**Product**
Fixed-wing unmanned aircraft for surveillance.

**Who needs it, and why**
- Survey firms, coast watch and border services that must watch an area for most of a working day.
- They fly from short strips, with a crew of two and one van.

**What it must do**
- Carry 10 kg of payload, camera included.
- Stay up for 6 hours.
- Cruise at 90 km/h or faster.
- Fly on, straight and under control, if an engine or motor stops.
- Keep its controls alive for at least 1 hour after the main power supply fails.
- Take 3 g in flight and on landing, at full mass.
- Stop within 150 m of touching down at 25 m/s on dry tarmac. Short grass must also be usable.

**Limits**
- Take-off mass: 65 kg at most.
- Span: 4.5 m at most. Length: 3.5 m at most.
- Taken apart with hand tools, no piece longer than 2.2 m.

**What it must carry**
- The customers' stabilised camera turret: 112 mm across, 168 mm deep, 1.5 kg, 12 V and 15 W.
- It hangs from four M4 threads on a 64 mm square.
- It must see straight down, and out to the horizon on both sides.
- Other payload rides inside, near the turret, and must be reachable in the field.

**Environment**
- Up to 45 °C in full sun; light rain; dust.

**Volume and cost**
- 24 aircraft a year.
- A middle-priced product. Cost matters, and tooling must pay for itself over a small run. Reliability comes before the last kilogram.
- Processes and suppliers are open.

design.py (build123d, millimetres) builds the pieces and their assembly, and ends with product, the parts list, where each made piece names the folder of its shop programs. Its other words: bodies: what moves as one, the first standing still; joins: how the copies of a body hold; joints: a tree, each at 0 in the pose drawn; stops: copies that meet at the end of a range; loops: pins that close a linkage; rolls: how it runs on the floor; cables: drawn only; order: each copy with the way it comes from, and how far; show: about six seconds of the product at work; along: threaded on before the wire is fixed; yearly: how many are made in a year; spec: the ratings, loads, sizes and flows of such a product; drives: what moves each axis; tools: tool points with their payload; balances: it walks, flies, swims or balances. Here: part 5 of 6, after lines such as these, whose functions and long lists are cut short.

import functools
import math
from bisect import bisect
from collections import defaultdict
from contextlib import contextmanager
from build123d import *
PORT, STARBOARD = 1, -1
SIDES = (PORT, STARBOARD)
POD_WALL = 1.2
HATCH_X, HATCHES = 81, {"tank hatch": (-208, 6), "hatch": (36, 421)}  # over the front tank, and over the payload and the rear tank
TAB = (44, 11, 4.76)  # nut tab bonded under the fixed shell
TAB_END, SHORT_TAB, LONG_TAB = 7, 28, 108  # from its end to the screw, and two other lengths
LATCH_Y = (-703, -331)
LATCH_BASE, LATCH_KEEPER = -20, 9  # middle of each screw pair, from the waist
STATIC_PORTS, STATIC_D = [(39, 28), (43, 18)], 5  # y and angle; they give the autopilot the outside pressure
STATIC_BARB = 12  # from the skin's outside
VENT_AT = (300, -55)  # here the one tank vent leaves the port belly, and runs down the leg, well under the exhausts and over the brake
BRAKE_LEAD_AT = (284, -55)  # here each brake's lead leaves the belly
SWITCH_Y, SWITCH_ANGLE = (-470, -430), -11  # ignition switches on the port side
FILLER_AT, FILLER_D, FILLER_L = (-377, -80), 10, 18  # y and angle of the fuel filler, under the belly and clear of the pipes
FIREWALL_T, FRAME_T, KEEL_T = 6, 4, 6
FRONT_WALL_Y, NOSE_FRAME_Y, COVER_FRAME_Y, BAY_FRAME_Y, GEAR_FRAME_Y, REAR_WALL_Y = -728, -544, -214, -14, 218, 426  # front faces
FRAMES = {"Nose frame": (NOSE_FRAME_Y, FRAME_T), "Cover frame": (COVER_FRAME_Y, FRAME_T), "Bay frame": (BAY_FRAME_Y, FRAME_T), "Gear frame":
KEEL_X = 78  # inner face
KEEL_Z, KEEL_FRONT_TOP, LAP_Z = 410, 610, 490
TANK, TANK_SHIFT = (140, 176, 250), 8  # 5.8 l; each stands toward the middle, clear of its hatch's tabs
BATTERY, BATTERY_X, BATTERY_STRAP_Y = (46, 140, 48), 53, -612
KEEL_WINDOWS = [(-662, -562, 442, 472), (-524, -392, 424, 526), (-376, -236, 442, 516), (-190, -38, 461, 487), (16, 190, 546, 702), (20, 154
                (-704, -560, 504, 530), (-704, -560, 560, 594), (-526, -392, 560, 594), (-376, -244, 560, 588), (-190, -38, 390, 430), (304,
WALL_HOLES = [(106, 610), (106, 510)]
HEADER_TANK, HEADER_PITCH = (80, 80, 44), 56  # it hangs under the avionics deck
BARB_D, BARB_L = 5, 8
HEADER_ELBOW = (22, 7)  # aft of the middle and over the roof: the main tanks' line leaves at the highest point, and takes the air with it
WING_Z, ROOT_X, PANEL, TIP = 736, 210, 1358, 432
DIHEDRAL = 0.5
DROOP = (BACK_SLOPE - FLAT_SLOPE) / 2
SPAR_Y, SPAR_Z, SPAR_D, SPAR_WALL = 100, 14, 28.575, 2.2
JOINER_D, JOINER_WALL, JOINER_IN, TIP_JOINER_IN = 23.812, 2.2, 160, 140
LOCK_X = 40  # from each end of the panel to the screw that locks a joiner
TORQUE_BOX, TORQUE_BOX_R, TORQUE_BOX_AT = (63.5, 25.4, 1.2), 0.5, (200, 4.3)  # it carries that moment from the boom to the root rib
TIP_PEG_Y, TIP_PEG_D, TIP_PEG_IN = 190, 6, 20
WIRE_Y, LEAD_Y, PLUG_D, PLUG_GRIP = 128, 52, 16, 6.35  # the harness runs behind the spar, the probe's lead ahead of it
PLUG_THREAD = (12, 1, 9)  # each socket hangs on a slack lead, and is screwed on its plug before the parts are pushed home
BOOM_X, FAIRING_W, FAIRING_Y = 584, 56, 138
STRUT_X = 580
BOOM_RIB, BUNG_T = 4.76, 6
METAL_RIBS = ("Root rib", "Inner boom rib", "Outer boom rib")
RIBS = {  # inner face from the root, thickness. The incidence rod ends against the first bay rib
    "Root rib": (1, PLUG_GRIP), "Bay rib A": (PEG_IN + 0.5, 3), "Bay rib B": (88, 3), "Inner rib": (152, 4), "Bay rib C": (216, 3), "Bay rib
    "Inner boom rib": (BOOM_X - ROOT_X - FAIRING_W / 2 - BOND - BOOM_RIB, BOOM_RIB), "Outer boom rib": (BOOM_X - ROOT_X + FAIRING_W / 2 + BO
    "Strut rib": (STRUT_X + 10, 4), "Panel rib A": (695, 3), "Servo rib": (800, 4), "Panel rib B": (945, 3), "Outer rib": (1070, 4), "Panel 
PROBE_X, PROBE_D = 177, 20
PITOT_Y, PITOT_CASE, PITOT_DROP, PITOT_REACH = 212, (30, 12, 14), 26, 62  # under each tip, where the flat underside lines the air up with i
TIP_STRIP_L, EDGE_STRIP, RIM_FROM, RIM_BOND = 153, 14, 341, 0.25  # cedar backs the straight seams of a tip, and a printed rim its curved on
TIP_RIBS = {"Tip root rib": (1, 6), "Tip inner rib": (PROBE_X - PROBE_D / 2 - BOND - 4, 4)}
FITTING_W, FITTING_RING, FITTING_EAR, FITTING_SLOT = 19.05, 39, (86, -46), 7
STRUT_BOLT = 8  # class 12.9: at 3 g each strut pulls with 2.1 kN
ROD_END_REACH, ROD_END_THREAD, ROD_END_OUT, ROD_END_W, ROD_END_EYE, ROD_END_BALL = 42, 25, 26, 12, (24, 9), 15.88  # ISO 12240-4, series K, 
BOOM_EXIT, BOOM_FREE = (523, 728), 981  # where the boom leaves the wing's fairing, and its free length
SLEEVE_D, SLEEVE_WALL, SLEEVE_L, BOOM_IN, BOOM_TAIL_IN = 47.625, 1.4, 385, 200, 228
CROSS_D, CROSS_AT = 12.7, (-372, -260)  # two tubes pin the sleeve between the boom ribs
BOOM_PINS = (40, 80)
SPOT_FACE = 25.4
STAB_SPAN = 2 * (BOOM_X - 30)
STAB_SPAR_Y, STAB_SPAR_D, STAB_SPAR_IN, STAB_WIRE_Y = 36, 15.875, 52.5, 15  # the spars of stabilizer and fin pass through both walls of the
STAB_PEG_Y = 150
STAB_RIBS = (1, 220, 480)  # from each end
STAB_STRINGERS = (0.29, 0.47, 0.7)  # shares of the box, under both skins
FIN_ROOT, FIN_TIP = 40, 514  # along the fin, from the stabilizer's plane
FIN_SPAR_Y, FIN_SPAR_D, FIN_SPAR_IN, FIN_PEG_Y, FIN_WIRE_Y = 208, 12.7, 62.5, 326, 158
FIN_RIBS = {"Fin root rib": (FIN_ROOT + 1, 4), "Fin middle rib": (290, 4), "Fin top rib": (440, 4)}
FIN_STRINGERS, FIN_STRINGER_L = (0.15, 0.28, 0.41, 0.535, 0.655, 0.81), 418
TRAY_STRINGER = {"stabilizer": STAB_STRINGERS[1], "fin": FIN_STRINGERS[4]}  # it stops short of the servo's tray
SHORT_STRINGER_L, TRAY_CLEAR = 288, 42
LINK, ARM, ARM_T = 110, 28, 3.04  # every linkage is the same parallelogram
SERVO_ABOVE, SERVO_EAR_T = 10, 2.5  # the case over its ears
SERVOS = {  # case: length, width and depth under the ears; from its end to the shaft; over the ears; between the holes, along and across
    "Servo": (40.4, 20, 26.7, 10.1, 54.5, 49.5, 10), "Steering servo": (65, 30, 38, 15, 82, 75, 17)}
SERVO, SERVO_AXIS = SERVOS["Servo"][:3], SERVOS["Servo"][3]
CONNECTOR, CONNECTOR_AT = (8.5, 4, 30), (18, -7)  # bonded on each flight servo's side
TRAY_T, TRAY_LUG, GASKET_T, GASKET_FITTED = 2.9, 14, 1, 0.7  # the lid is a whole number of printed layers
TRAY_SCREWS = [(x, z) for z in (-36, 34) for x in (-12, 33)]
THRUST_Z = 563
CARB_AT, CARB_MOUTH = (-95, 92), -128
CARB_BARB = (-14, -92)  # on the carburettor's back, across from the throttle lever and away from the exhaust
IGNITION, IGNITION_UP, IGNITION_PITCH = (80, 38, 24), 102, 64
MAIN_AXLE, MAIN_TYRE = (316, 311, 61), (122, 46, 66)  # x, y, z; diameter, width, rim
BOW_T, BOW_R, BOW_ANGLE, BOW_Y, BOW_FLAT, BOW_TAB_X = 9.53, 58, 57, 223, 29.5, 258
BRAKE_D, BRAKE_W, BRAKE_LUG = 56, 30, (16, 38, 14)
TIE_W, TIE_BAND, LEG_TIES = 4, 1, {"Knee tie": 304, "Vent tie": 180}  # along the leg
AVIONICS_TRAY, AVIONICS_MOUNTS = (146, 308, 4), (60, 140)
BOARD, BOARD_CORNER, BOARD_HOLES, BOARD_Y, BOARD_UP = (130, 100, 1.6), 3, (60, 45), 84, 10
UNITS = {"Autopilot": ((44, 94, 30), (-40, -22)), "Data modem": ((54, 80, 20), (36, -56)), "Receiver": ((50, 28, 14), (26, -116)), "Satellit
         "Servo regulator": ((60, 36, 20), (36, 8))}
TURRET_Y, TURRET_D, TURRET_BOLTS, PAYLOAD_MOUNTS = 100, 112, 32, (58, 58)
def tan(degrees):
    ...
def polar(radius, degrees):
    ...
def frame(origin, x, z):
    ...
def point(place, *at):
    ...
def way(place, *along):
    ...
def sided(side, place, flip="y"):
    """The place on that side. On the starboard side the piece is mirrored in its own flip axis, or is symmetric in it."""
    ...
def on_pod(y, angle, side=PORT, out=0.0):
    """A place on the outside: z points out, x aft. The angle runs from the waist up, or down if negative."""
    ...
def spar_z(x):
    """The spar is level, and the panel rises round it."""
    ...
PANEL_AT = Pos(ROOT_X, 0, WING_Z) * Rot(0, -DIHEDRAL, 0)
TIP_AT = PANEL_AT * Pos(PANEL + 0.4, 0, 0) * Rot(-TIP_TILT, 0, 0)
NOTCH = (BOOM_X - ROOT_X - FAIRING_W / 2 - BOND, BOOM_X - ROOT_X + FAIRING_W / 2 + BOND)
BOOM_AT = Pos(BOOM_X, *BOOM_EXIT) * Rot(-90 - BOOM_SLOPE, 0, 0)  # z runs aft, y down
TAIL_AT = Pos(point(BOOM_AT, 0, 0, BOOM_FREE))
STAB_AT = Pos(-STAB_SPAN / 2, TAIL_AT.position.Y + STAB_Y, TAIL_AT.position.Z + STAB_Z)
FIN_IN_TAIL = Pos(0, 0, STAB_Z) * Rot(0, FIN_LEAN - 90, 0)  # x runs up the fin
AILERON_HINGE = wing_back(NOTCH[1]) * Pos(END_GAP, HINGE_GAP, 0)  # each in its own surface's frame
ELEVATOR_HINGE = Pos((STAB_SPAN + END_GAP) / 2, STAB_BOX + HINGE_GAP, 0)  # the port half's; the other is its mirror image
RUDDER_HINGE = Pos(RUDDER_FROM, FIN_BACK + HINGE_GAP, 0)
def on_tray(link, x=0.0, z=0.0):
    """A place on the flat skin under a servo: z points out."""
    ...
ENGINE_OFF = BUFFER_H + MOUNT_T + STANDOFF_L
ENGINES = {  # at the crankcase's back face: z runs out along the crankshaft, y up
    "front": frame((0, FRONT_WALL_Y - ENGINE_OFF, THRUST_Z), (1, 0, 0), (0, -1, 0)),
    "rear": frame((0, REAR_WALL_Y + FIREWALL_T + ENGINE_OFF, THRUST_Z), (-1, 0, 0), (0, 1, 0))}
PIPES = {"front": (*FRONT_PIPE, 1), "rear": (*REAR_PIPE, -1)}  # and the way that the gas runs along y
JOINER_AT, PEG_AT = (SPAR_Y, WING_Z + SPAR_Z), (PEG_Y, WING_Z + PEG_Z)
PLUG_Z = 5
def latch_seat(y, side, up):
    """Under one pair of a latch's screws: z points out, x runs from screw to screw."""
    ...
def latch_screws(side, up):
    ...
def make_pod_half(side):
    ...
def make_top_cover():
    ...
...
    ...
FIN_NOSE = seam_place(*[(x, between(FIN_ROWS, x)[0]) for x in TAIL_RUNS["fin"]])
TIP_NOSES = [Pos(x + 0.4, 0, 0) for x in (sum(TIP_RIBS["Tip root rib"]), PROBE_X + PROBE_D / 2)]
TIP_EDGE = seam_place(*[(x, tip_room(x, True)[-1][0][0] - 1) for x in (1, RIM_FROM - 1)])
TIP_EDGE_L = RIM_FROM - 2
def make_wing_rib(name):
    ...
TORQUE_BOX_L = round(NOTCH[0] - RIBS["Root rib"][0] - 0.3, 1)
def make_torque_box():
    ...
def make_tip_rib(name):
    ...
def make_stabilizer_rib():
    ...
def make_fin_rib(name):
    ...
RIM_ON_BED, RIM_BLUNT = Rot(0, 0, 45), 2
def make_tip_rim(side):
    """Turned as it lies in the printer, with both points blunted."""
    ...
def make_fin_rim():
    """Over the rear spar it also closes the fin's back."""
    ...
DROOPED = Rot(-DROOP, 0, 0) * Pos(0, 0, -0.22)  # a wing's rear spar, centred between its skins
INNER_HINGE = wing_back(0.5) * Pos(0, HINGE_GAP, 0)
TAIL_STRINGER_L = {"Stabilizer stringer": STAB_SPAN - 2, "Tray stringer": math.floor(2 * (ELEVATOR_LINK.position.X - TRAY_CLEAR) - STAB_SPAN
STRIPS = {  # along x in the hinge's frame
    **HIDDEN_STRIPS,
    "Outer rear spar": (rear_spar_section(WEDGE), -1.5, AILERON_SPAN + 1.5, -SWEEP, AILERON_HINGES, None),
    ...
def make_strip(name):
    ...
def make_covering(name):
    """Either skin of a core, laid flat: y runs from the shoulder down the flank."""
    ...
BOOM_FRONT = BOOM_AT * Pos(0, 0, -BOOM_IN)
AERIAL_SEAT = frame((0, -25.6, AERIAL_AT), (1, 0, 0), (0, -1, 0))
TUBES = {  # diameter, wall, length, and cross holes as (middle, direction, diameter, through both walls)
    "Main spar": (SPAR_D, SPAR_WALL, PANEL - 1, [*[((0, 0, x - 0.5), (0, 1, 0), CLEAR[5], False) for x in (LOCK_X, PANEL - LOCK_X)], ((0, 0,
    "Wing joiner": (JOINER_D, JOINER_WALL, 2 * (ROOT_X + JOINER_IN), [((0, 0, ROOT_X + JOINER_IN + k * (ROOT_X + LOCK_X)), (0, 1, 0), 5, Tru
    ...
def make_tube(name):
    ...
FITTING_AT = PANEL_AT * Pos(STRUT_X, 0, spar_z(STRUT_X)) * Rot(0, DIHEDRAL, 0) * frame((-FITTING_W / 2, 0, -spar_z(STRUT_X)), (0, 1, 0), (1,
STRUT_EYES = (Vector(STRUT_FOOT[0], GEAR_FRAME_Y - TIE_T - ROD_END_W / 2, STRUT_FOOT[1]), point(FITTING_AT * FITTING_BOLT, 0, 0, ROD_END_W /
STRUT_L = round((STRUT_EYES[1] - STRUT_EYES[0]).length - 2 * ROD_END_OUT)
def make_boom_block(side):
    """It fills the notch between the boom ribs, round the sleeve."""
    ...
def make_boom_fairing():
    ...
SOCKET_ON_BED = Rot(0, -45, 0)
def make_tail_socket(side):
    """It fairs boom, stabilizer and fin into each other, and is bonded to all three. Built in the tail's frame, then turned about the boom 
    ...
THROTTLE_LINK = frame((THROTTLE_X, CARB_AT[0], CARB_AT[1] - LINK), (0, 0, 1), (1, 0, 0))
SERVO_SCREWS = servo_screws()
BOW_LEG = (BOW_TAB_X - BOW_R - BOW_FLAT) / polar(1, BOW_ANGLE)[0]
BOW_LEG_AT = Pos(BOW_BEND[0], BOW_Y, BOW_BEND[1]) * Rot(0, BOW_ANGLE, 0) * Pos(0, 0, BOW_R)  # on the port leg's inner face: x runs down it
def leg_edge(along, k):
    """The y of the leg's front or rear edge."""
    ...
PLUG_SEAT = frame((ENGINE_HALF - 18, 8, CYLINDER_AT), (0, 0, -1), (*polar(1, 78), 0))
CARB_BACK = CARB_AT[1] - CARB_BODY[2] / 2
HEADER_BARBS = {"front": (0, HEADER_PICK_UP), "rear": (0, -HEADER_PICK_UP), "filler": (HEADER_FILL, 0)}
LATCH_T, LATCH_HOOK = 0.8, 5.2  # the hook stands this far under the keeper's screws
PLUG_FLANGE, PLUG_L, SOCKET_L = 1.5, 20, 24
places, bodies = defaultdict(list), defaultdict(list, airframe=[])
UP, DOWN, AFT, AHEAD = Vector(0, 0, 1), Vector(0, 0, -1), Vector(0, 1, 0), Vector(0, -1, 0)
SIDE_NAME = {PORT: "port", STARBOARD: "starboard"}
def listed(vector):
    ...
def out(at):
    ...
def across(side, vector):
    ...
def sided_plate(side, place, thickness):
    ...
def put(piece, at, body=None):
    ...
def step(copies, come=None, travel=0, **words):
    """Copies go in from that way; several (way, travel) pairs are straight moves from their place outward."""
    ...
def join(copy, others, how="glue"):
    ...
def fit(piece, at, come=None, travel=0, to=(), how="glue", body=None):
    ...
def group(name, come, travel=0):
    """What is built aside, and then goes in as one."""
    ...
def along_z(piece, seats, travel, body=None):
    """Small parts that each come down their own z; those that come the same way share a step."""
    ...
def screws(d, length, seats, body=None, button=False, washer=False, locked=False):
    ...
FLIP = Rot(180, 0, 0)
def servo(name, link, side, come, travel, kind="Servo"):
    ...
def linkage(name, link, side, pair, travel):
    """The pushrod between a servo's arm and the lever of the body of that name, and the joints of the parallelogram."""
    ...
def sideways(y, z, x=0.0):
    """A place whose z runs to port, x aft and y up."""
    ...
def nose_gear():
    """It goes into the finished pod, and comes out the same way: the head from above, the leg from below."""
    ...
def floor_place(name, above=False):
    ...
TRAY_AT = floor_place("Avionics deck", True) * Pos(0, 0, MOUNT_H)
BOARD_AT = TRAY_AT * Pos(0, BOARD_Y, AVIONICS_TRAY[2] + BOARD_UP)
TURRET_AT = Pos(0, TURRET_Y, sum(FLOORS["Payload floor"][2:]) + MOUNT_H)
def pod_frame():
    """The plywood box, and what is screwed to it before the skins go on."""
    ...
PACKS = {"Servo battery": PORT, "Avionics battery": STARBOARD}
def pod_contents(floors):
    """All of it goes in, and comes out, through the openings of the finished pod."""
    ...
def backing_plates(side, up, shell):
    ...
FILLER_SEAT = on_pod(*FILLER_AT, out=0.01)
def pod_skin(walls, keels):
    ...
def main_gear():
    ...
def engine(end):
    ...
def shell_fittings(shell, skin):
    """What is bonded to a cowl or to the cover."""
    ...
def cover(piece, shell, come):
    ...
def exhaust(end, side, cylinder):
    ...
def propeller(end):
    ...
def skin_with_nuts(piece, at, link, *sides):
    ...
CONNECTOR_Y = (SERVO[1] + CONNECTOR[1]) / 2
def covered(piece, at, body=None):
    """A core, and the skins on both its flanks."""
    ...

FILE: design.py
def control_surface(name, piece, surface, hinge_at, link, side, spar, travel, droop=0.0):
    """The surface on its hinge points, and the servo on its tray."""
    at, link = surface * hinge_at * Rot(-droop, 0, 0), surface * link
    hinges, horn = STRIPS[piece][4:]
    with group(name, across(side, way(at, 0, 1, 0)), 40):
        flap = covered(piece, sided(side, at, "z"), name)
        for x in hinges:
            halves = [put("Hinge point, fixed half", sided(side, at * Pos(x, 0, 0), "z")), put("Hinge point, moving half", sided(side, at * Pos(x, 0, 0), "z"), name)]
            step(halves, across(side, way(at, 0, -1, 0)), 30)
            join(halves[0], spar)
            join(halves[1], flap)
        fit("Control horn", sided_plate(side, surface * hinge_at * sideways(0, 0, horn - ARM_T / 2), ARM_T), across(side, way(at, 0, 0, -1)), 25, flap, body=name)
    with group(f"{name} tray", across(side, way(link, 0, -1, 0)), 40):
        fit("Servo tray" if side == PORT else "Starboard servo tray", sided(side, link))
        fit("Tray gasket", sided_plate(side, on_tray(link), GASKET_T), across(side, way(link, 0, 1, 0)), 30)
        pair = servo(name, link, side, (0, 1, 0), 45)
        along_z("Tapping screw", [sided(side, link * Pos(*spot, SERVO_EAR_T)) for spot in SERVO_SCREWS], 12)
        fit("Servo connector", sided(side, link * Pos(CONNECTOR_AT[0], CONNECTOR_Y, CONNECTOR_AT[1]), "x"), across(side, way(link, 0, 1, 0)), 10, pair[0])
    screws(3, 8, [sided(side, on_tray(link, *spot) * Pos(0, 0, GASKET_FITTED + TRAY_T)) for spot in TRAY_SCREWS], button=True)
    linkage(name, link, side, pair, travel)


def rib_place(surface, side, x, thickness):
    return sided_plate(side, surface * sideways(0, 0, x), thickness)


PLUGS = {  # z runs into the part that carries the plug
    "root": PANEL_AT * sideways(WIRE_Y, PLUG_Z, RIBS["Root rib"][0]), "tip": PANEL_AT * sideways(LEAD_Y, PLUG_Z, PANEL + 0.4 + sum(TIP_RIBS["Tip root rib"]) - PLUG_GRIP + 0.02),
    "boom": BOOM_FRONT * Pos(0, 0, BUNG_T - PLUG_GRIP)}


def plug(name, side, host):
    at = sided(side, PLUGS[name])
    fit("Harness plug", at, out(at), 30, host)


def socket_on_plug(name, side):
    """It is drawn out on its slack lead and screwed on, and goes back in as the part is pushed home."""
    at = sided(side, PLUGS[name])
    fit("Harness socket", at, -out(at), PLUG_THREAD[2] + 4)


def stringer(piece, at, ribs):
    return fit(piece, at, -out(at), 20, ribs)

def wing(side):
    name, title, span, up = SIDE_NAME[side], SIDE_NAME[side].title(), Vector(side, 0, 0), across(side, out(PANEL_AT))
    skin_at = sided(side, PANEL_AT, "x")
    with group(f"{name} wing", span, JOINER_IN + 20):
        with group(f"{name} lower skin", None):
            lower = skin_with_nuts(f"{title} lower wing skin", skin_at, PANEL_AT * AILERON_LINK, side)
        with group(f"{name} spar", up, 90):
            spar = fit("Main spar", sided(side, sideways(*JOINER_AT, ROOT_X + 0.5), "x"))
            fitting = fit("Strut fitting", sided_plate(side, FITTING_AT, FITTING_W), -span, STRUT_X + 20, spar)
            fit("Fitting pin", frame((side * point(FITTING_AT, SPAR_Y, spar_z(STRUT_X), FITTING_W / 2).X, SPAR_Y - 18, JOINER_AT[1]), (1, 0, 0), AFT), AHEAD, 45, fitting)
            ribs = {}
            for rib_name, (x, thickness) in sorted(list(RIBS.items())[1:], key=lambda row: abs(row[1][0] - STRUT_X)):
                come, travel = (span, PANEL - x) if x > STRUT_X else (-span, x)
                ribs[rib_name] = fit(rib_name, rib_place(PANEL_AT, side, x, thickness), come, travel + 20, [spar, lower])
            for rib_name in METAL_RIBS[1:]:
                at = sided(side, PANEL_AT * sideways(WIRE_Y, PLUG_Z, sum(RIBS[rib_name])))
                fit("Rib grommet", at, out(at), 10, ribs[rib_name], "snap")
            with group(f"{name} root rib", -span, 20):
                ribs["Root rib"] = fit("Root rib", rib_place(PANEL_AT, side, *RIBS["Root rib"]), to=[spar, lower])
                plug("root", side, ribs["Root rib"])
            fit("Torque box", sided(side, PANEL_AT * sideways(*TORQUE_BOX_AT, RIBS["Root rib"][0])), across(side, way(PANEL_AT, -1, 0, 0)), TORQUE_BOX_L + 10,
                [ribs[rib_name] for rib_name in RIBS if RIBS[rib_name][0] < NOTCH[0]])
            strips = [fit("Nose strip", sided(side, PANEL_AT, "x") * Pos(0 if side == PORT else -PANEL, 0, 0), AHEAD, 20, [lower, *ribs.values()])]
            notched = [ribs[rib_name] for rib_name in RIBS if STRINGER_RUN[0] < RIBS[rib_name][0] < STRINGER_RUN[1]]
            for upper, share in STRINGERS:
                copy = stringer("Stringer", sided(side, PANEL_AT * stringer_place(upper, share)), notched)
                if upper:
                    strips.append(copy)
                else:
                    join(copy, lower)
        with group(f"{name} boom fairing", across(side, out(BOOM_AT)), 300):
            block = fit(f"{title} boom block", sided(side, FAIRING_AT, "x"), to=[ribs["Inner boom rib"], ribs["Outer boom rib"]])
            sleeve = fit("Boom sleeve", sided(side, FAIRING_AT * Pos(0, 0, -SLEEVE_L), "x"), out(BOOM_AT), 190, block)
            fit("Boom fairing", sided(side, FAIRING_AT, "x"), out(BOOM_AT), 220, [block, sleeve])
        for z in CROSS_AT:
            at = sided(side, FAIRING_AT * frame((-TUBES["Cross tube"][2] / 2, 0, z), (0, 1, 0), (1, 0, 0)))
            fit("Cross tube", at, out(at), 80, [sleeve, ribs["Inner boom rib"], ribs["Outer boom rib"]])
        spars = [fit(piece, sided(side, PANEL_AT * at * DROOPED, "z"), up, 60, lower) for piece, at in (("Inner rear spar", INNER_HINGE), ("Outer rear spar", AILERON_HINGE))]
        fit(f"{title} upper wing skin", skin_at, up, 80, [lower, *spars, *strips, *ribs.values()])
        with group(f"{name} trailing edge", AFT, 30):
            join(covered("Trailing edge", sided(side, PANEL_AT * INNER_HINGE * DROOPED, "z")), spars[0])
        control_surface(f"{name} aileron", "Aileron", PANEL_AT, AILERON_HINGE, AILERON_LINK, side, spars[1], (-15, 20), DROOP)
        if side == STARBOARD:
            seat = sided(side, FAIRING_AT * AERIAL_SEAT, "x")
            fit("Aerial", seat, out(seat), 20, block)
        socket_on_plug("root", side)
    with group(f"{name} tip", span, TIP_JOINER_IN + 20):
        tip_at = sided(side, TIP_AT, "x")
        lower = fit(f"{title} lower tip skin", tip_at)
        with group(f"{name} tip joiner", up, 60):
            joiner = fit("Tip joiner", sided(side, sideways(*JOINER_AT, ROOT_X + PANEL - TIP_JOINER_IN), "x"))
            ribs = [fit(rib_name, rib_place(TIP_AT, side, *TIP_RIBS[rib_name]), span, PROBE_X + 20, [joiner, lower]) for rib_name in TIP_RIBS]
            plug("tip", side, ribs[0])
            fit("Tip peg", sided(side, PANEL_AT * sideways(TIP_PEG_Y, 2, PANEL - TIP_PEG_IN)), -span, 20, ribs[0])
        backing = [("Tip nose strip", sided(side, TIP_AT * at * Pos(TIP_STRIP_L / 2, 0, 0), "x") * Pos(-TIP_STRIP_L / 2, 0, 0)) for at in TIP_NOSES]
        backing += [("Tip edge strip", sided(side, TIP_AT * TIP_EDGE * Pos(TIP_EDGE_L / 2, 0, 0), "x") * Pos(-TIP_EDGE_L / 2, 0, 0)), (f"{title} tip rim", sided(side, TIP_AT * RIM_ON_BED.inverse(), "x"))]
        strips = [fit(piece, at, up, 40, lower) for piece, at in backing]
        fit("Pitot", sided(side, TIP_AT * PITOT_SEAT), across(side, out(TIP_AT * PITOT_SEAT)), PITOT_CASE[2] + 6, ribs[1])
        fit(f"{title} upper tip skin", tip_at, up, 60, [lower, *ribs, *strips])
        fit("Airspeed probe", sided(side, TIP_AT * PROBE_SEAT), across(side, out(TIP_AT * PROBE_SEAT)), 45, ribs[1])
        socket_on_plug("tip", side)
    screws(5, 25, [Pos(side * (ROOT_X + x), SPAR_Y, JOINER_AT[1] - SPAR_D / 2) * FLIP for x in (LOCK_X, PANEL - LOCK_X)])
    foot, head = STRUT_EYES
    run = (head - foot).normalized()
    square = (AFT - run * run.Y).normalized()
    with group(f"{name} strut", across(side, run.cross(square) * -1), 90):
        fit("Strut", sided(side, frame((foot + head) / 2 - run * STRUT_L / 2, square, run)))
        for end, eye, inward in (("foot", foot, run), ("head", head, -run)):
            with group(f"{name} strut {end}", across(side, -inward), 20):
                step([put("Rod end", sided(side, frame(eye, inward.cross(square), -inward))), put("Rod end ball", Pos(across(side, eye)))])
                fit("Jam nut", sided(side, frame((foot + head) / 2 - inward * STRUT_L / 2, square, -inward)), across(side, inward), 24)
    screws(STRUT_BOLT, 20, [sided(side, frame(foot + AHEAD * ROD_END_W / 2, (1, 0, 0), AHEAD))])
    screws(STRUT_BOLT, 25, [sided(side, frame(head + AFT * ROD_END_W / 2, (1, 0, 0), AFT))])


def boom_pin(side, z):
    """A bolt that works in shear; its lock nut is only nipped up, so that the tube stays round."""
    at = sided(side, BOOM_AT * Rot(0, 0, -DIHEDRAL / 2) * frame((SPOT_FACE, 0, z), (0, 1, 0), (1, 0, 0)))
    screws(5, 60, [at])
    along_z("Lock nut M5", [at * Pos(0, 0, -2 * SPOT_FACE) * FLIP], 12)


def tail_stringers(surface, upper):
    """Piece and place. Under the skin that carries the servo, one stops short of the tray."""
    rows = []
    for share in FIN_STRINGERS if surface == "fin" else STAB_STRINGERS:
        at, piece = tail_stringer_place(surface, upper, share), f"{surface.title()} stringer"
        if upper or share != TRAY_STRINGER[surface]:
            rows.append((piece, at))
        else:
            rows.append(("Short stringer", at * Pos(TAIL_STRINGER_L[piece] - SHORT_STRINGER_L, 0, 0)))
            if surface == "stabilizer":  # it has a tray on each side
                rows += [("Tray stringer", at * Pos((TAIL_STRINGER_L[piece] - TAIL_STRINGER_L["Tray stringer"]) / 2, 0, 0)), ("Short stringer", at)]
    return rows


def ribs_under(piece, at, ribs):
    """Of ribs by their x, those that this stringer crosses."""
    return [copy for x, copy in ribs.items() if at.position.X - 1 < x < at.position.X + TAIL_STRINGER_L[piece]]


def tail():
    port = Vector(1, 0, 0)
    with group("tail", out(BOOM_AT), BOOM_IN + 30):
        with group("lower stabilizer skin", None):
            lower = skin_with_nuts("Lower stabilizer skin", STAB_AT, STAB_AT * ELEVATOR_LINK, *SIDES)
        with group("stabilizer spar", UP, 40):
            spar = fit("Stabilizer spar", STAB_AT * sideways(STAB_SPAR_Y, 0, 1 - STAB_SPAR_IN))
            ribs, pegs, strips = {}, {}, {}
            for side in SIDES:
                for x in STAB_RIBS[::-1]:
                    ribs[STAB_SPAN - x - 4 if side == PORT else x] = last = fit("Stabilizer rib", rib_place(STAB_AT, side, STAB_SPAN - x - 4, 4), port * side, x + 60, [spar, lower])
                pegs[side] = fit("Tail peg", sided(side, STAB_AT * sideways(STAB_PEG_Y, 0, STAB_SPAN - 8)), port * side, 20, last)
            for upper in (False, True):
                strips[upper] = [stringer(piece, STAB_AT * at, ribs_under(piece, at, ribs)) for piece, at in tail_stringers("stabilizer", upper)]
        join(lower, strips[False])
        edges = [fit(piece, STAB_AT * at, UP, 30, lower) for piece, at in (("Stabilizer nose strip", Location()), ("Stabilizer rear spar", ELEVATOR_HINGE))]
        fit("Upper stabilizer skin", STAB_AT, UP, 40, [lower, *edges, *ribs.values(), *strips[True]])
        for side in SIDES:
            control_surface(f"{SIDE_NAME[side]} elevator", "Elevator", STAB_AT, ELEVATOR_HINGE, ELEVATOR_LINK, side, edges[1], (-25, 25))
        for side in SIDES:
            name, title, fin = SIDE_NAME[side], SIDE_NAME[side].title(), TAIL_AT * FIN_IN_TAIL
            rise, inboard = across(side, way(fin, 1, 0, 0)), across(side, out(fin))
            with group(f"{name} boom", port * side, STAB_SPAR_IN + 20):
                socket = fit(f"{title} tail socket", sided(side, TAIL_AT * SOCKET_ON_BED.inverse(), "x"), to=[spar, pegs[side]])
                boom = fit("Boom" if side == PORT else "Starboard boom", sided(side, BOOM_FRONT, "x"), -out(BOOM_AT), BOOM_TAIL_IN + 20, [socket, spar])
                with group(f"{name} boom plug", -out(BOOM_AT), 30):
                    bung = fit("Boom bung", sided(side, BOOM_FRONT), to=boom)
                    plug("boom", side, bung)
                socket_on_plug("boom", side)
            with group(f"{name} fin", rise, FIN_SPAR_IN + 30):
                with group(f"{name} outer fin skin", None):
                    outer = skin_with_nuts(f"{title} outer fin skin", sided(side, fin, "x"), fin * RUDDER_LINK, side)
                with group(f"{name} fin spar", inboard, 40):
                    post = fit("Fin spar", sided(side, fin * sideways(FIN_SPAR_Y, 0, FIN_ROOT - FIN_SPAR_IN)), to=[socket, boom])
                    ribs = {FIN_RIBS[rib_name][0]: fit(rib_name, rib_place(fin, side, *FIN_RIBS[rib_name]), rise * k, 80, [post, outer]) for rib_name, k in (("Fin root rib", -1), ("Fin middle rib", 1))}
                    fit("Tail peg", sided(side, fin * sideways(FIN_PEG_Y, 0, FIN_ROOT - 12)), -rise, 20, [ribs[TAIL_RUNS["fin"][0]], socket])
                    under = [stringer(piece, sided(side, fin * at), ribs_under(piece, at, ribs)) for piece, at in tail_stringers("fin", False)]
                join(outer, under)
                ribs[FIN_RIBS["Fin top rib"][0]] = fit("Fin top rib", rib_place(fin, side, *FIN_RIBS["Fin top rib"]), inboard, 40, [outer, *under])
                strips = [stringer(piece, sided(side, fin * at), list(ribs.values())) for piece, at in tail_stringers("fin", True)]
                edges = [fit(piece, sided(side, fin * at, "z"), inboard, 30, outer) for piece, at in (("Fin nose strip", FIN_NOSE), ("Fin rim", Location()), ("Fin rear spar", RUDDER_HINGE))]
                fit(f"{title} inner fin skin", sided(side, fin, "x"), inboard, 40, [outer, *edges, *ribs.values(), *strips])
                control_surface(f"{name} rudder", "Rudder", fin, RUDDER_HINGE, RUDDER_LINK, side, edges[2], (-25, 25))
    for side in SIDES:
        for z in BOOM_PINS:
            boom_pin(side, -z)


def top_cover():
    with group("top cover", UP, 250):
        shell = fit("Top cover", Location())
        shell_fittings("cover", shell)
        for side in SIDES:
            backing_plates(side, LATCH_KEEPER, shell)
            for y in LATCH_Y:
                seat = latch_seat(y, side, LATCH_KEEPER) * Pos(0, 0, 0.05)
                fit("Latch keeper", seat, out(seat), 10)
            screws(3, 6, [at * Pos(0, 0, LATCH_T + 0.05) for at in latch_screws(side, LATCH_KEEPER)], button=True)
    for side in SIDES:
        for y in LATCH_Y:
            fit("Draw latch", latch_seat(y, side, LATCH_BASE) * Pos(0, 0, 0.05), out(latch_seat(y, side, LATCH_KEEPER)), 15)
    screws(3, 6, [at * Pos(0, 0, LATCH_T + 0.05) for side in SIDES for at in latch_screws(side, LATCH_BASE)], button=True)


def aircraft():
    floors, walls, keels = pod_frame()
    pod_skin(walls, keels)
    damper = nose_gear()
    pod_contents(floors)
    main_gear()
    cylinders = {end: engine(end) for end in ENGINES}
    cover("Lower cowl", "cowl", DOWN)
    cover("Rear lower cowl", "rear lower", DOWN)
    cover("Rear upper cowl", "rear upper", UP)
    for name in HATCHES:
        cover(name.capitalize(), name, UP)
    top_cover()
    for side in SIDES:
        wing(side)
    for end, at in ENGINES.items():
        along_z("Intake trumpet", [at * frame((0, CARB_MOUTH, CARB_AT[1]), (1, 0, 0), (0, -1, 0))], 30)
        for side in SIDES:
            exhaust(end, side, cylinders[end])
        propeller(end)
    tail()
    return damper


DAMPER = aircraft()


# ======================================================================== Leads and fuel lines
BOARD_PLUGS = {  # the middle of each connector, on the power board
    "front generator": (-44, -43), "rear generator": (-23, -43), "avionics pack": (-2, -43), "regulator": (21, -41), "servo pack": (44, -43), "turret": (-58, -5), "modem": (-58, 6),
    "front throttle": (-58, 19), "rear throttle": (-58, 31), "front ignition": (59, -4), "rear ignition": (59, 10), "nose steering": (58, 29), "autopilot": (-9, 14), "starboard wing": (-20, 42), "port wing": (20, 42),
    "starboard brake": (-48, 43), "port brake": (48, 43)}
POWER, SIGNAL, FUEL, AIR = "#b01818 plastic", "black plastic", "#d9c23a plastic", "white plastic"
OVER_KEEL = KEEL_FRONT_TOP + 14
HEADER_AT = floor_place("Avionics deck")
INNER_LANE, OUTER_LANE, LOW_LANE = WALL_HOLES[0][0], 119, 540  # in the frames' slots: x, x and z
EDGE_LANE, BRAKE_LANE, STATIC_LANE = 122, 556, 596  # x, z and z


def lead(d, finish, *corners, side=PORT):
    """Straight runs between the corners, with bends of three and a half diameters."""
    corners = [across(side, Vector(corner)) for corner in corners]
    legs = [(b - a).normalized() for a, b in zip(corners, corners[1:])]
    marks = [(corners[0], legs[0])]
    for corner, before, after in zip(corners[1:], legs, legs[1:]):
        reach = max(3.5 * d * tan(before.get_angle(after) / 2), 0.5)
        marks += [(corner - before * reach, before), (corner + after * reach, after)]
    marks.append((corners[-1], legs[-1]))
    return {"d": d, "finish": finish, "through": [["airframe", [round(v, 2) + 0.0 for v in at], listed(along)] for at, along in marks]}


def within(place, *corners):
    return [point(place, *corner) for corner in corners]


def from_board(plug, high, x=None):
    """Up from a connector, and then across to a lane."""
    foot = point(BOARD_AT, *BOARD_PLUGS[plug], BOARD[2])
    return [foot, Vector(foot.X, foot.Y, high), *[Vector(x, foot.Y, high)] * (x is not None)]


def unit_top(name, x=0.0, y=0.0):
    (_, _, high), at = UNITS[name]
    return point(TRAY_AT, at[0] + x, at[1] + y, AVIONICS_TRAY[2] + high)


def arch(d, finish, start, end, high):
    return lead(d, finish, start, (start.X, start.Y, high), (end.X, end.Y, high), end)


def tray_leads():
    packs, leads = floor_place("Battery deck", True), []
    for name, side in PACKS.items():
        top, plug = point(packs, side * BATTERY_X, BATTERY[1] / 2 - 14, BATTERY[2]), from_board(name.lower().replace("battery", "pack"), 0)[0]
        leads.append(arch(5, POWER, top, plug, OVER_KEEL + 22))
    return [*leads, arch(7, SIGNAL, unit_top("Autopilot", 0, 34), from_board("autopilot", 0)[0], OVER_KEEL + 34), arch(3, POWER, unit_top("Data modem", 16, 28), from_board("modem", 0)[0], OVER_KEEL + 44),
            arch(6, POWER, unit_top("Servo regulator", -15, -14), from_board("regulator", 0)[0], OVER_KEEL - 8),
            *[arch(2.5, SIGNAL, unit_top(name), unit_top("Autopilot", x, y), OVER_KEEL - 12) for name, x, y in (("Data modem", 12, 4), ("Receiver", 12, -30), ("Satellite receiver", -8, -36))]]


def behind_wall(end, x, z):
    """The two corners that take a lead from its lane through a firewall's hole."""
    y, inward = (FRONT_WALL_Y + FIREWALL_T, 1) if end == "front" else (REAR_WALL_Y, -1)
    return [Vector(x, y + inward * 90, LOW_LANE), Vector(x, y + inward * 30, z)]


def header_barb(name):
    return point(HEADER_AT * FLIP, *HEADER_BARBS[name], HEADER_TANK[2] + BARB_L)


def engine_leads(end):
    """In the engine's frame, with x to port."""
    flow, wall = PIPES[end][3], -ENGINE_OFF
    bay = lambda *corners: within(ENGINES[end], *[(flow * x, y, z) for x, y, z in corners])
    (lane, high), (_, low) = [(x, z - THRUST_Z) for x, z in WALL_HOLES]
    (wide, _, deep), switch = IGNITION, on_pod(SWITCH_Y[end == "rear"], SWITCH_ANGLE) * Pos(0, 0, -POD_WALL)
    cap = point(PLUG_SEAT, 36, 0, 41)
    leads = [lead(5, SIGNAL, *bay((side * cap.X, cap.Y, cap.Z), (side * cap.X, cap.Y, cap.Z - 24), (side * 24, IGNITION_UP, -14), (side * 24, IGNITION_UP, wall + deep))) for side in SIDES]
    leads.append(lead(3, SIGNAL, *bay((0, 44, 144), (0, 66, 144), (0, 66, 70), (0, IGNITION_UP, 0), (0, IGNITION_UP, wall + deep))))  # spark pickup
    feed, load = (within(switch, (k * flow * 4.7, 0, -15.5), (k * flow * 4.7, 0, -36)) for k in (1, -1))
    over = OVER_KEEL + 12 * (end == "rear")
    leads.append(lead(3, POWER, *from_board(f"{end} ignition", over, feed[1].X), (feed[1].X, feed[1].Y, over), *feed[::-1]))
    leads.append(lead(3, POWER, *load, (lane, load[1].Y, high + THRUST_Z), *bay((lane, high, wall + 14), (lane - 30, IGNITION_UP, wall + 14), (wide / 2, IGNITION_UP, wall + 14))))
    pilot, beside = unit_top("Autopilot", 0, -14 - 4 * flow), high - 2.6
    leads.append(lead(2, SIGNAL, pilot, (pilot.X, pilot.Y, OVER_KEEL - 2), (lane - 14, pilot.Y, OVER_KEEL - 2), (lane, pilot.Y, beside + THRUST_Z),
                      *bay((lane, beside, wall + 18), (lane - 30, IGNITION_UP - 8, wall + 18), (wide / 2, IGNITION_UP - 8, wall + 18))))  # tachometer
    run = from_board(f"{end} generator", OVER_KEEL - 8 * (end == "front"), -OUTER_LANE)
    leads.append(lead(5, POWER, *run, *bay((-OUTER_LANE, run[-1].Z - THRUST_Z, wall - 100), (-lane, high, wall - 40), (-lane, high, wall + 30), (-60, 56, -4), (-48, 48, 144), (-31, 31, 144))))
    run, x = from_board(f"{end} throttle", OVER_KEEL - 6, flow * (lane - 6)), flow * lane  # the servo's lead comes in on the lever's side, and the fuel on the other
    case = point(THROTTLE_LINK, 0, 0, -SERVO[2])
    leads.append(lead(2.6, SIGNAL, *run, (x, run[-1].Y, LOW_LANE), *behind_wall(end, x, low + THRUST_Z),
                      *within(ENGINES[end], (lane, low, case.Z), (case.X - 14, case.Y + 30, case.Z), (case.X - 14, case.Y, case.Z), case)))
    barb = header_barb(end)
    y, z = HEADER_AT.position.Y - flow * 74, barb.Z + 17
    leads.append(lead(6, FUEL, barb, barb + DOWN * 24, (0, y, barb.Z - 8), (-x, y, z), (-x, y - flow * 36, z), (-x, y - flow * 72, LOW_LANE), *behind_wall(end, -x, low + THRUST_Z),
                      *within(ENGINES[end], (-lane, low, -6), (*CARB_BARB, 30), (*CARB_BARB, CARB_BACK - BARB_L))))
    return leads


def on_leg(along, over, behind):
    """Behind the port leg's rear edge."""
    return point(BOW_LEG_AT, along, leg_edge(along, 1) + behind, over)


def tank_lines():
    """In series: the front tank's clunk feeds the header tank's top, its vent draws on the rear tank's clunk, and only the rear tank's vent breathes."""
    front, rear = ({name: point(at, 0, y, TANK[2] + TANK_BARB_Z) for name, y in TANK_BARBS.items()} for at in TANKS.values())
    high, lane, low = FUEL_HOLE[1], INNER_LANE + 4, LOW_LANE + 40
    over = lambda barb, x: [barb, (barb.X, barb.Y, high), (x, barb.Y, high)]
    inlet, turn, dip = point(HEADER_AT, 0, HEADER_ELBOW[0] + BARB_D + BARB_L, HEADER_ELBOW[1]), KEEL_WINDOWS[2][1] - 42, KEEL_WINDOWS[2][3] - 40
    y = front["clunk"].Y
    feed = lead(6, FUEL, *over(front["clunk"], lane - 14), (lane - 14, y, low + 70), (lane + 6, y, low + 24), (lane + 6, y, low - 14), (lane + 6, turn, low - 14), (lane + 6, turn, dip), (0, turn, dip), inlet + AFT * 24, inlet)
    ahead, aft = front["vent"].Y, rear["clunk"].Y
    between_tanks = lead(6, FUEL, *over(front["vent"], lane - 14), (lane - 14, ahead, low), (lane + 6, ahead + 30, low), (lane + 6, aft - 40, low), (lane - 14, aft, low), *over(rear["clunk"], lane - 14)[::-1], side=STARBOARD)
    vent = lead(4, FUEL, *over(rear["vent"], lane - 16), (lane - 16, rear["vent"].Y, 480), *within(on_pod(*VENT_AT), (0, 0, -16), (0, 0, 16)), on_leg(70, 2.5, 2.3), on_leg(LEG_TIES["Vent tie"] + 14, 2.5, 2.3))
    return [feed, between_tanks, vent, lead(6, FUEL, *within(FILLER_SEAT, (0, 0, -FILLER_L), (0, 0, -FILLER_L - 30)), header_barb("filler") + DOWN * 30, header_barb("filler"))]


def pod_leads():
    lane, low = INNER_LANE, KEEL_WINDOWS[1]
    servo_side = point(STEER_LINK, 10, SERVOS["Steering servo"][1] / 2, -26)
    window = Vector(0, (low[0] + low[1]) / 2, servo_side.Z)
    run = from_board("nose steering", OVER_KEEL - 6, KEEL_X + KEEL_T + 8)
    leads = [lead(2.6, SIGNAL, *run, (run[-1].X, run[-1].Y, window.Z), (run[-1].X, window.Y, window.Z), (40, window.Y, window.Z), (40, servo_side.Y, window.Z), servo_side)]
    beside, under = -KEEL_X - KEEL_T - 11, TURRET_AT.position.Z + 34  # down outside the keel, and in under the payload's tray
    to_turret = lambda y, high: [(-lane, y - 70, high), (beside, y, high), (beside, y, under), (0, y, under), (0, y, TURRET_AT.position.Z)]
    leads.append(lead(5, POWER, *from_board("turret", OVER_KEEL + 14, -lane), *to_turret(TURRET_Y, OVER_KEEL + 14)))
    modem, high, y = unit_top("Data modem", -16, -20), OVER_KEEL + 6, TURRET_Y - 12
    leads.append(lead(2.5, SIGNAL, modem, (modem.X, modem.Y, high), (-lane, modem.Y, high), *to_turret(y, high)))
    for side in SIDES:
        run = from_board(f"{SIDE_NAME[side]} wing", OVER_KEEL + 12, side * (OUTER_LANE - 2))
        socket = across(side, point(PLUGS["root"], 0, 0, -SOCKET_L))
        leads.append(lead(7, SIGNAL, *run, (run[-1].X, WIRE_Y, run[-1].Z), (run[-1].X, WIRE_Y, socket.Z), socket))  # its last corner hangs free, and gives 100 mm of slack
    modem, x = unit_top("Data modem", -16, 28), -(OUTER_LANE - 8)
    leads.append(lead(2.5, SIGNAL, modem, (modem.X, modem.Y, OVER_KEEL + 22), (x, modem.Y, OVER_KEEL + 22), (x, WIRE_Y - 12, OVER_KEEL + 22), (x, WIRE_Y - 5, socket.Z), socket - AFT * 3.5))
    return leads


def brake_lead(side):
    run, (_, top, deep) = from_board(f"{SIDE_NAME[side]} brake", OVER_KEEL - 8, side * EDGE_LANE), BRAKE_LUG
    hole, lug = on_pod(*BRAKE_LEAD_AT), Vector(BOW_TAB_X + BOW_T + deep / 2, MAIN_AXLE[1] + BRAKE_LUG[0] / 2, MAIN_AXLE[2] + top - 5)
    return lead(3, SIGNAL, *[across(side, at) for at in run], (EDGE_LANE, run[-1].Y, BRAKE_LANE), (EDGE_LANE, hole.position.Y, BRAKE_LANE), (KEEL_X + KEEL_T + 12, hole.position.Y, 460),
                *within(hole, (0, 0, -14), (0, 0, 14)), on_leg(50, BOW_T - 2, 1.8), on_leg(BOW_LEG + 2, BOW_T - 2, 1.8), lug + AFT * 19, lug, side=side)

def static_lines():
    """All four ports are teed together, so that a sideslip cancels out, and one tube leads on to the autopilot."""
    y, inlet, high = KEEL_WINDOWS[4][0] + 8, unit_top("Autopilot", -10, 6), OVER_KEEL + 6
    lines = [lead(3, AIR, *within(on_pod(*at), (0, 0, -STATIC_BARB), (0, 0, -STATIC_BARB - 12)), (EDGE_LANE + 6, at[0], STATIC_LANE), (EDGE_LANE, y, STATIC_LANE), side=side) for side in SIDES for at in STATIC_PORTS]
    return [*lines, lead(3, AIR, (EDGE_LANE, y, STATIC_LANE), (-EDGE_LANE, y, STATIC_LANE), (6 - EDGE_LANE, inlet.Y + 30, STATIC_LANE), (-KEEL_X - 22, inlet.Y, STATIC_LANE), (-KEEL_X - 22, inlet.Y, high), (inlet.X, inlet.Y, high), inlet)]


def servo_leads(link, side, *loom):
    """The servo's own lead runs to one end of its connector; the loom comes to the other in a loop, which lets the tray lift off."""
    x, z, half = CONNECTOR_AT[0], CONNECTOR_AT[1], CONNECTOR[2] / 2
    own = within(link, (0, 0, -SERVO[2]), (0, 0, -SERVO[2] - 13), (x, CONNECTOR_Y, -SERVO[2] - 13), (x, CONNECTOR_Y, z - half))
    return [lead(2.6, SIGNAL, *own, side=side), lead(2.6, SIGNAL, *loom, *within(link, (x, CONNECTOR_Y, z + half + 30), (x, CONNECTOR_Y, z + half)), side=side)]


def past_servo(link):
    x, z = CONNECTOR_AT[0] - 22, CONNECTOR_AT[1] + CONNECTOR[2] / 2 + 30
    return within(link, (x, CONNECTOR_Y + 1, -SERVO[2] - 24), (x, CONNECTOR_Y + 1, z))


def under_stringer(link):
    return point(link, CONNECTOR_AT[0], CONNECTOR_Y - 6, CONNECTOR_AT[1] + CONNECTOR[2] / 2 + 46)


def wing_leads(side):
    """The tail's lead and the aerial's enter the sleeve at its front, under and over the cross tubes. Between those the tail's is a coiled cord, which draws out past the sleeve's mouth."""
    start, boom_x, fairing = RIBS["Root rib"][0] + PLUG_L, BOOM_X - ROOT_X, lambda *at: point(FAIRING_AT, *at)
    wire = lambda x, y, z: point(PANEL_AT, x, WIRE_Y + y, PLUG_Z + z)
    socket, outer_bay = -BOOM_IN + BUNG_T - PLUG_GRIP - SOCKET_L, RIBS["Panel rib C"][0] + 16
    coil = [fairing(*polar(16, 90 + 60 * k), CROSS_AT[0] + 12 + 2.4 * k + 16 * ((k > 0) + (k == 24))) for k in range(25)]
    slack = [(outer_bay + 20 * (k // 2), y, PLUG_Z) for k, y in enumerate((LEAD_Y, 76, 76, 22, 22, 76, 76, LEAD_Y))]
    leads = [*servo_leads(PANEL_AT * AILERON_LINK, side, wire(start, -3, 1.5), wire(boom_x + 60, -3, 1.5), wire(STRUT_X - 60, 36, -2), wire(RIBS["Servo rib"][0] + 10, 26, -2), *past_servo(PANEL_AT * AILERON_LINK)),
             lead(3.6, SIGNAL, wire(start, 2, -1), wire(boom_x - 26, 2, -1), wire(boom_x - 13, -3, -8), fairing(0, 11, 2 - SLEEVE_L), *coil, fairing(0, 11, CROSS_AT[1] + 6), fairing(0, 0, socket - 8), fairing(0, 0, socket), side=side),
             lead(2, SIGNAL, wire(start, -2, -3), wire(boom_x + 60, -2, -3), *within(PANEL_AT, (boom_x + 90, SPAR_Y + 20, -9), (boom_x + 90, LEAD_Y + 18, -9), (boom_x + 120, LEAD_Y, PLUG_Z), *slack),
                  point(PLUGS["tip"], 0, 0, -SOCKET_L), side=side),
             lead(2, SIGNAL, point(PLUGS["tip"], 0, 0, PLUG_L), point(PANEL_AT, PANEL + PROBE_X, LEAD_Y, PLUG_Z), point(TIP_AT, PROBE_X, 34.8, 2), side=side),
             lead(2, SIGNAL, point(TIP_AT, PROBE_X + 6, 34.8, 2), *within(TIP_AT * PITOT_SEAT, (-PITOT_CASE[0], 0, -9), (-PITOT_CASE[0] / 2, 0, -9)), side=side)]
    if side == STARBOARD:
        leads.append(lead(2.5, SIGNAL, wire(start, 1, 3), wire(boom_x - 24, 1, 3), wire(boom_x - 10, -2, 13), fairing(0, -11, 2 - SLEEVE_L), point(FAIRING_AT * AERIAL_SEAT, 0, 0, -12), side=side))
    return leads


def tail_leads(side):
    """From the boom's plug, past both bolts, to the servos of the rudder and of that side's half of the elevator."""
    fin, boom = TAIL_AT * FIN_IN_TAIL, lambda y: within(BOOM_AT, (0, y / 4, PLUG_L - BOOM_IN), (0, y / 4, 50 - BOOM_IN), (0, y, 90 - BOOM_IN), (0, y, BOOM_FREE + 90))
    over = FIN_ROOT + 24
    leads = servo_leads(fin * RUDDER_LINK, side, *boom(-7), *within(fin, (2, FIN_WIRE_Y, 0), (over, FIN_WIRE_Y, 0), (over, FIN_SPAR_Y - 20, 8.2), (over, FIN_SPAR_Y + 30, 8.2)),
                        *within(fin * RUDDER_LINK, (-4, CONNECTOR_Y, 24), (-4, CONNECTOR_Y - 6, 54)), under_stringer(fin * RUDDER_LINK))
    x = ELEVATOR_LINK.position.X + 70
    leads += servo_leads(STAB_AT * ELEVATOR_LINK, side, *boom(7), *within(STAB_AT, (STAB_SPAN + 28, STAB_WIRE_Y, 0), (x + 26, STAB_WIRE_Y, 0), (x + 8, STAB_SPAR_Y - 12, 10.4), (x + 4, STAB_SPAR_Y + 6, 10.4), (x, STAB_SPAR_Y + 18, 5)),
                         under_stringer(STAB_AT * ELEVATOR_LINK))
    return leads


# Bus: 12 V, 5 A in cruise and 13 A at most, from both generators' 12.6 V regulators and, if both fail, from the 11.1 V pack; each has a 15 A fuse and an ideal diode, which loses 0.3 W at 12 A.
#   Modem (3 A), turret (3 A) and servo regulator (15 A) each have their own fuse.
#   The modem's coaxial lead runs to the aerial, and a lead of its own carries the turret's video and commands.
# Servo rail: 8.4 V, 3.4 A in cruise, 13.5 A with every servo at work and 27 A at stall, from the regulator through an ideal diode. The 7.4 V pack joins it through a 20 A fuse and another:
#   it stays full, helps at peaks, and if the bus fails feeds servos, ignitions, autopilot and receivers, 5.7 A in all, for 1.4 h. Each servo has its own fuse, pin and return:
#   each aileron 5 A, each rudder 5 A, each half of the elevator 5 A, nose steering 7.5 A, each throttle 3 A. A servo holds its driver and encoder; the autopilot's loom brings their signals.
# Autopilot: 0.6 A at most, from the bus or from the servo rail, each through its own 2 A fuse and Schottky diode, so that it outlives either.
#   It gives 5 V to both receivers and, through the wings' looms and the tips' plugs, to the pitots and the nose probes; it reads the volts of both generators, both packs and the servo rail.
# Ignition: 0.8 A each, from the servo rail. Each engine has its own 3 A fuse, its own relay and its own outside switch. A 3.3 V output of the autopilot holds each relay shut through a MOSFET.
#   Opening relay or switch, or losing both rails, stops that engine. Each module has the lead of its pickup, one to each plug, and a screened one that brings the engine's speed to an input of the autopilot.
# Brakes: 1.1 A each, from the servo rail through one 3 A fuse. Each has its own MOSFET, pulsed by its own output, and a lead down its leg. Together they hold 160 N, five times the idle thrust.
# No plug of the bus fits a socket of the servo rail.
# Fuel: the filler feeds the header tank's floor, its top the front tank's clunk, and that tank's vent the rear one's clunk, until the one vent runs. The filler then shuts; no other air can enter, so nothing siphons.
cables = [*tray_leads(), *pod_leads(), *engine_leads("front"), *engine_leads("rear"), *tank_lines(), *static_lines(), *[one for side in SIDES for one in (*wing_leads(side), *tail_leads(side), brake_lead(side))]]


if __name__ == "__main__":
    assembly = Compound(children=[
        *[at * piece for piece in [make_pod_half(PORT)] for at in places["Port pod half"]],  # Port pod half
        *[at * piece for piece in [make_pod_half(STARBOARD)] for at in places["Starboard pod half"]],  # Starboard pod half
        *[at * piece for piece in [make_top_cover()] for at in places["Top cover"]],  # Top cover
        *[at * piece for piece in [make_lower_cowl()] for at in places["Lower cowl"]],  # Lower cowl
        *[at * piece for piece in [make_rear_upper_cowl()] for at in places["Rear upper cowl"]],  # Rear upper cowl
        *[at * piece for piece in [make_rear_lower_cowl()] for at in places["Rear lower cowl"]],  # Rear lower cowl
        *[at * piece for piece in [make_hatch("hatch")] for at in places["Hatch"]],  # Hatch
        *[at * piece for piece in [make_hatch("tank hatch")] for at in places["Tank hatch"]],  # Tank hatch
        *[at * piece for piece in [make_air_scoop(PORT)] for at in places["Port air scoop"]],  # Port air scoop
        *[at * piece for piece in [make_air_scoop(STARBOARD)] for at in places["Starboard air scoop"]],  # Starboard air scoop
        *[at * piece for piece in [make_cowl_stay()] for at in places["Cowl stay"]],  # Cowl stay
        *[at * piece for piece in [make_cowl_tongue()] for at in places["Cowl tongue"]],  # Cowl tongue
        *[at * piece for piece in [make_nut_tab(TAB[0])] for at in places["Nut tab"]],  # Nut tab
        *[at * piece for piece in [make_nut_tab(LONG_TAB)] for at in places["Long nut tab"]],  # Long nut tab
        *[at * piece for piece in [make_nut_tab(SHORT_TAB)] for at in places["Short nut tab"]],  # Short nut tab
        *[at * piece for piece in [make_backing_plate()] for at in places["Backing plate"]],  # Backing plate
        *[at * piece for piece in [make_keel()] for at in places["Keel"]],  # Keel
        *[at * piece for piece in [make_keelson()] for at in places["Keelson"]],  # Keelson
        *[at * piece for piece in [make_firewall(FRONT_WALL_Y)] for at in places["Front firewall"]],  # Front firewall
        *[at * piece for piece in [make_firewall(REAR_WALL_Y)] for at in places["Rear firewall"]],  # Rear firewall
        *[at * piece for piece in [make_frame(*FRAMES["Nose frame"])] for at in places["Nose frame"]],  # Nose frame
        *[at * piece for piece in [make_frame(*FRAMES["Cover frame"])] for at in places["Cover frame"]],  # Cover frame
        *[at * piece for piece in [make_frame(*FRAMES["Bay frame"])] for at in places["Bay frame"]],  # Bay frame
        *[at * piece for piece in [make_frame(*FRAMES["Gear frame"])] for at in places["Gear frame"]],  # Gear frame
        *[at * piece for piece in [make_floor("Nose floor")] for at in places["Nose floor"]],  # Nose floor
        *[at * piece for piece in [make_floor("Steering deck")] for at in places["Steering deck"]],  # Steering deck
        *[at * piece for piece in [make_floor("Battery deck")] for at in places["Battery deck"]],  # Battery deck
        *[at * piece for piece in [make_floor("Avionics deck")] for at in places["Avionics deck"]],  # Avionics deck
        *[at * piece for piece in [make_floor("Tank floor")] for at in places["Tank floor"]],  # Tank floor
        *[at * piece for piece in [make_floor("Payload floor")] for at in places["Payload floor"]],  # Payload floor
        *[at * piece for piece in [make_gear_plate()] for at in places["Gear plate"]],  # Gear plate
        *[at * piece for piece in [make_bow_clamp()] for at in places["Bow clamp"]],  # Bow clamp
        *[at * piece for piece in [make_gear_cheek()] for at in places["Gear cheek"]],  # Gear cheek
        *[at * piece for piece in [make_joiner_doubler()] for at in places["Joiner doubler"]],  # Joiner doubler
        *[at * piece for piece in [make_rod_doubler()] for at in places["Rod doubler"]],  # Rod doubler
        *[at * piece for piece in [make_strut_tie()] for at in places["Strut tie"]],  # Strut tie
        *[at * piece for piece in [make_avionics_tray()] for at in places["Avionics tray"]],  # Avionics tray
        *[at * piece for piece in [make_payload_plate()] for at in places["Payload plate"]],  # Payload plate
        *[at * piece for piece in [make_payload_tray()] for at in places["Payload tray"]],  # Payload tray
        *[at * piece for piece in [make_power_board()] for at in places["Power board"]],  # Power board
        *[at * piece for piece in [make_wing_skin(True, PORT)] for at in places["Port upper wing skin"]],  # Port upper wing skin
        *[at * piece for piece in [make_tip_skin(True, PORT)] for at in places["Port upper tip skin"]],  # Port upper tip skin
        *[at * piece for piece in [make_wing_skin(False, PORT)] for at in places["Port lower wing skin"]],  # Port lower wing skin
        *[at * piece for piece in [make_tip_skin(False, PORT)] for at in places["Port lower tip skin"]],  # Port lower tip skin
        *[at * piece for piece in [make_fin_skin(True, PORT)] for at in places["Port inner fin skin"]],  # Port inner fin skin
        *[at * piece for piece in [make_fin_skin(False, PORT)] for at in places["Port outer fin skin"]],  # Port outer fin skin
        *[at * piece for piece in [make_boom_block(PORT)] for at in places["Port boom block"]],  # Port boom block
        *[at * piece for piece in [make_tail_socket(PORT)] for at in places["Port tail socket"]],  # Port tail socket
        *[at * piece for piece in [make_wing_skin(True, STARBOARD)] for at in places["Starboard upper wing skin"]],  # Starboard upper wing skin
        *[at * piece for piece in [make_tip_skin(True, STARBOARD)] for at in places["Starboard upper tip skin"]],  # Starboard upper tip skin
        *[at * piece for piece in [make_wing_skin(False, STARBOARD)] for at in places["Starboard lower wing skin"]],  # Starboard lower wing skin
        *[at * piece for piece in [make_tip_skin(False, STARBOARD)] for at in places["Starboard lower tip skin"]],  # Starboard lower tip skin
        *[at * piece for piece in [make_fin_skin(True, STARBOARD)] for at in places["Starboard inner fin skin"]],  # Starboard inner fin skin
        *[at * piece for piece in [make_fin_skin(False, STARBOARD)] for at in places["Starboard outer fin skin"]],  # Starboard outer fin skin
        *[at * piece for piece in [make_boom_block(STARBOARD)] for at in places["Starboard boom block"]],  # Starboard boom block
        *[at * piece for piece in [make_tail_socket(STARBOARD)] for at in places["Starboard tail socket"]],  # Starboard tail socket
        *[at * piece for piece in [make_boom_fairing()] for at in places["Boom fairing"]],  # Boom fairing
        *[at * piece for piece in [make_stabilizer_skin(True)] for at in places["Upper stabilizer skin"]],  # Upper stabilizer skin
        *[at * piece for piece in [make_stabilizer_skin(False)] for at in places["Lower stabilizer skin"]],  # Lower stabilizer skin
        *[at * piece for piece in [make_wing_rib("Root rib")] for at in places["Root rib"]],  # Root rib
        *[at * piece for piece in [make_wing_rib("Inner rib")] for at in places["Inner rib"]],  # Inner rib
        *[at * piece for piece in [make_wing_rib("Inner boom rib")] for at in places["Inner boom rib"]],  # Inner boom rib
        *[at * piece for piece in [make_wing_rib("Outer boom rib")] for at in places["Outer boom rib"]],  # Outer boom rib
        *[at * piece for piece in [make_wing_rib("Strut rib")] for at in places["Strut rib"]],  # Strut rib
        *[at * piece for piece in [make_wing_rib("Servo rib")] for at in places["Servo rib"]],  # Servo rib
        *[at * piece for piece in [make_wing_rib("Outer rib")] for at in places["Outer rib"]],  # Outer rib
        *[at * piece for piece in [make_wing_rib("Tip rib")] for at in places["Tip rib"]],  # Tip rib
        *[at * piece for piece in [make_wing_rib("Bay rib A")] for at in places["Bay rib A"]],  # Bay rib A
        *[at * piece for piece in [make_wing_rib("Bay rib B")] for at in places["Bay rib B"]],  # Bay rib B
        *[at * piece for piece in [make_wing_rib("Bay rib C")] for at in places["Bay rib C"]],  # Bay rib C
        *[at * piece for piece in [make_wing_rib("Bay rib D")] for at in places["Bay rib D"]],  # Bay rib D
        *[at * piece for piece in [make_wing_rib("Panel rib A")] for at in places["Panel rib A"]],  # Panel rib A
        *[at * piece for piece in [make_wing_rib("Panel rib B")] for at in places["Panel rib B"]],  # Panel rib B
        *[at * piece for piece in [make_wing_rib("Panel rib C")] for at in places["Panel rib C"]],  # Panel rib C
        *[at * piece for piece in [make_tip_rib("Tip root rib")] for at in places["Tip root rib"]],  # Tip root rib
        *[at * piece for piece in [make_tip_rib("Tip inner rib")] for at in places["Tip inner rib"]],  # Tip inner rib
        *[at * piece for piece in [make_stabilizer_rib()] for at in places["Stabilizer rib"]],  # Stabilizer rib
        *[at * piece for piece in [make_fin_rib("Fin root rib")] for at in places["Fin root rib"]],  # Fin root rib
        *[at * piece for piece in [make_fin_rib("Fin middle rib")] for at in places["Fin middle rib"]],  # Fin middle rib
        *[at * piece for piece in [make_fin_rib("Fin top rib")] for at in places["Fin top rib"]],  # Fin top rib
        *[at * piece for piece in [make_strip("Outer rear spar")] for at in places["Outer rear spar"]],  # Outer rear spar
        *[at * piece for piece in [make_strip("Inner rear spar")] for at in places["Inner rear spar"]],  # Inner rear spar
        *[at * piece for piece in [make_strip("Trailing edge")] for at in places["Trailing edge"]],  # Trailing edge
        *[at * piece for piece in [make_strip("Aileron")] for at in places["Aileron"]],  # Aileron
        *[at * piece for piece in [make_strip("Stabilizer rear spar")] for at in places["Stabilizer rear spar"]],  # Stabilizer rear spar
        *[at * piece for piece in [make_strip("Elevator")] for at in places["Elevator"]],  # Elevator
        *[at * piece for piece in [make_strip("Fin rear spar")] for at in places["Fin rear spar"]],  # Fin rear spar
        *[at * piece for piece in [make_strip("Rudder")] for at in places["Rudder"]],  # Rudder
        *[at * piece for piece in [make_covering("Trailing edge")] for at in places["Trailing edge skin"]],  # Trailing edge skin
        *[at * piece for piece in [make_covering("Aileron")] for at in places["Aileron skin"]],  # Aileron skin
        *[at * piece for piece in [make_covering("Elevator")] for at in places["Elevator skin"]],  # Elevator skin
        *[at * piece for piece in [make_covering("Rudder")] for at in places["Rudder skin"]],  # Rudder skin
        *[at * piece for piece in [make_strip("Stringer")] for at in places["Stringer"]],  # Stringer
        *[at * piece for piece in [make_strip("Nose strip")] for at in places["Nose strip"]],  # Nose strip
        *[at * piece for piece in [make_strip("Stabilizer stringer")] for at in places["Stabilizer stringer"]],  # Stabilizer stringer
        *[at * piece for piece in [make_strip("Tray stringer")] for at in places["Tray stringer"]],  # Tray stringer
        *[at * piece for piece in [make_strip("Fin stringer")] for at in places["Fin stringer"]],  # Fin stringer
        *[at * piece for piece in [make_strip("Short stringer")] for at in places["Short stringer"]],  # Short stringer
        *[at * piece for piece in [make_strip("Stabilizer nose strip")] for at in places["Stabilizer nose strip"]],  # Stabilizer nose strip
        *[at * piece for piece in [make_strip("Fin nose strip")] for at in places["Fin nose strip"]],  # Fin nose strip
        *[at * piece for piece in [make_strip("Tip nose strip")] for at in places["Tip nose strip"]],  # Tip nose strip
        *[at * piece for piece in [make_strip("Tip edge strip")] for at in places["Tip edge strip"]],  # Tip edge strip
        *[at * piece for piece in [make_tip_rim(PORT)] for at in places["Port tip rim"]],  # Port tip rim
        *[at * piece for piece in [make_tip_rim(STARBOARD)] for at in places["Starboard tip rim"]],  # Starboard tip rim
        *[at * piece for piece in [make_fin_rim()] for at in places["Fin rim"]],  # Fin rim
        *[at * piece for piece in [make_torque_box()] for at in places["Torque box"]],  # Torque box
        *[at * piece for piece in [make_tube("Main spar")] for at in places["Main spar"]],  # Main spar
        *[at * piece for piece in [make_tube("Wing joiner")] for at in places["Wing joiner"]],  # Wing joiner
        *[at * piece for piece in [make_tube("Tip joiner")] for at in places["Tip joiner"]],  # Tip joiner
        *[at * piece for piece in [make_tube("Incidence rod")] for at in places["Incidence rod"]],  # Incidence rod
        *[at * piece for piece in [make_tube("Spinner spacer")] for at in places["Spinner spacer"]],  # Spinner spacer
        *[at * piece for piece in [make_tube("Boom sleeve")] for at in places["Boom sleeve"]],  # Boom sleeve
        *[at * piece for piece in [make_tube("Boom")] for at in places["Boom"]],  # Boom
        *[at * piece for piece in [make_tube("Starboard boom")] for at in places["Starboard boom"]],  # Starboard boom
        *[at * piece for piece in [make_tube("Cross tube")] for at in places["Cross tube"]],  # Cross tube
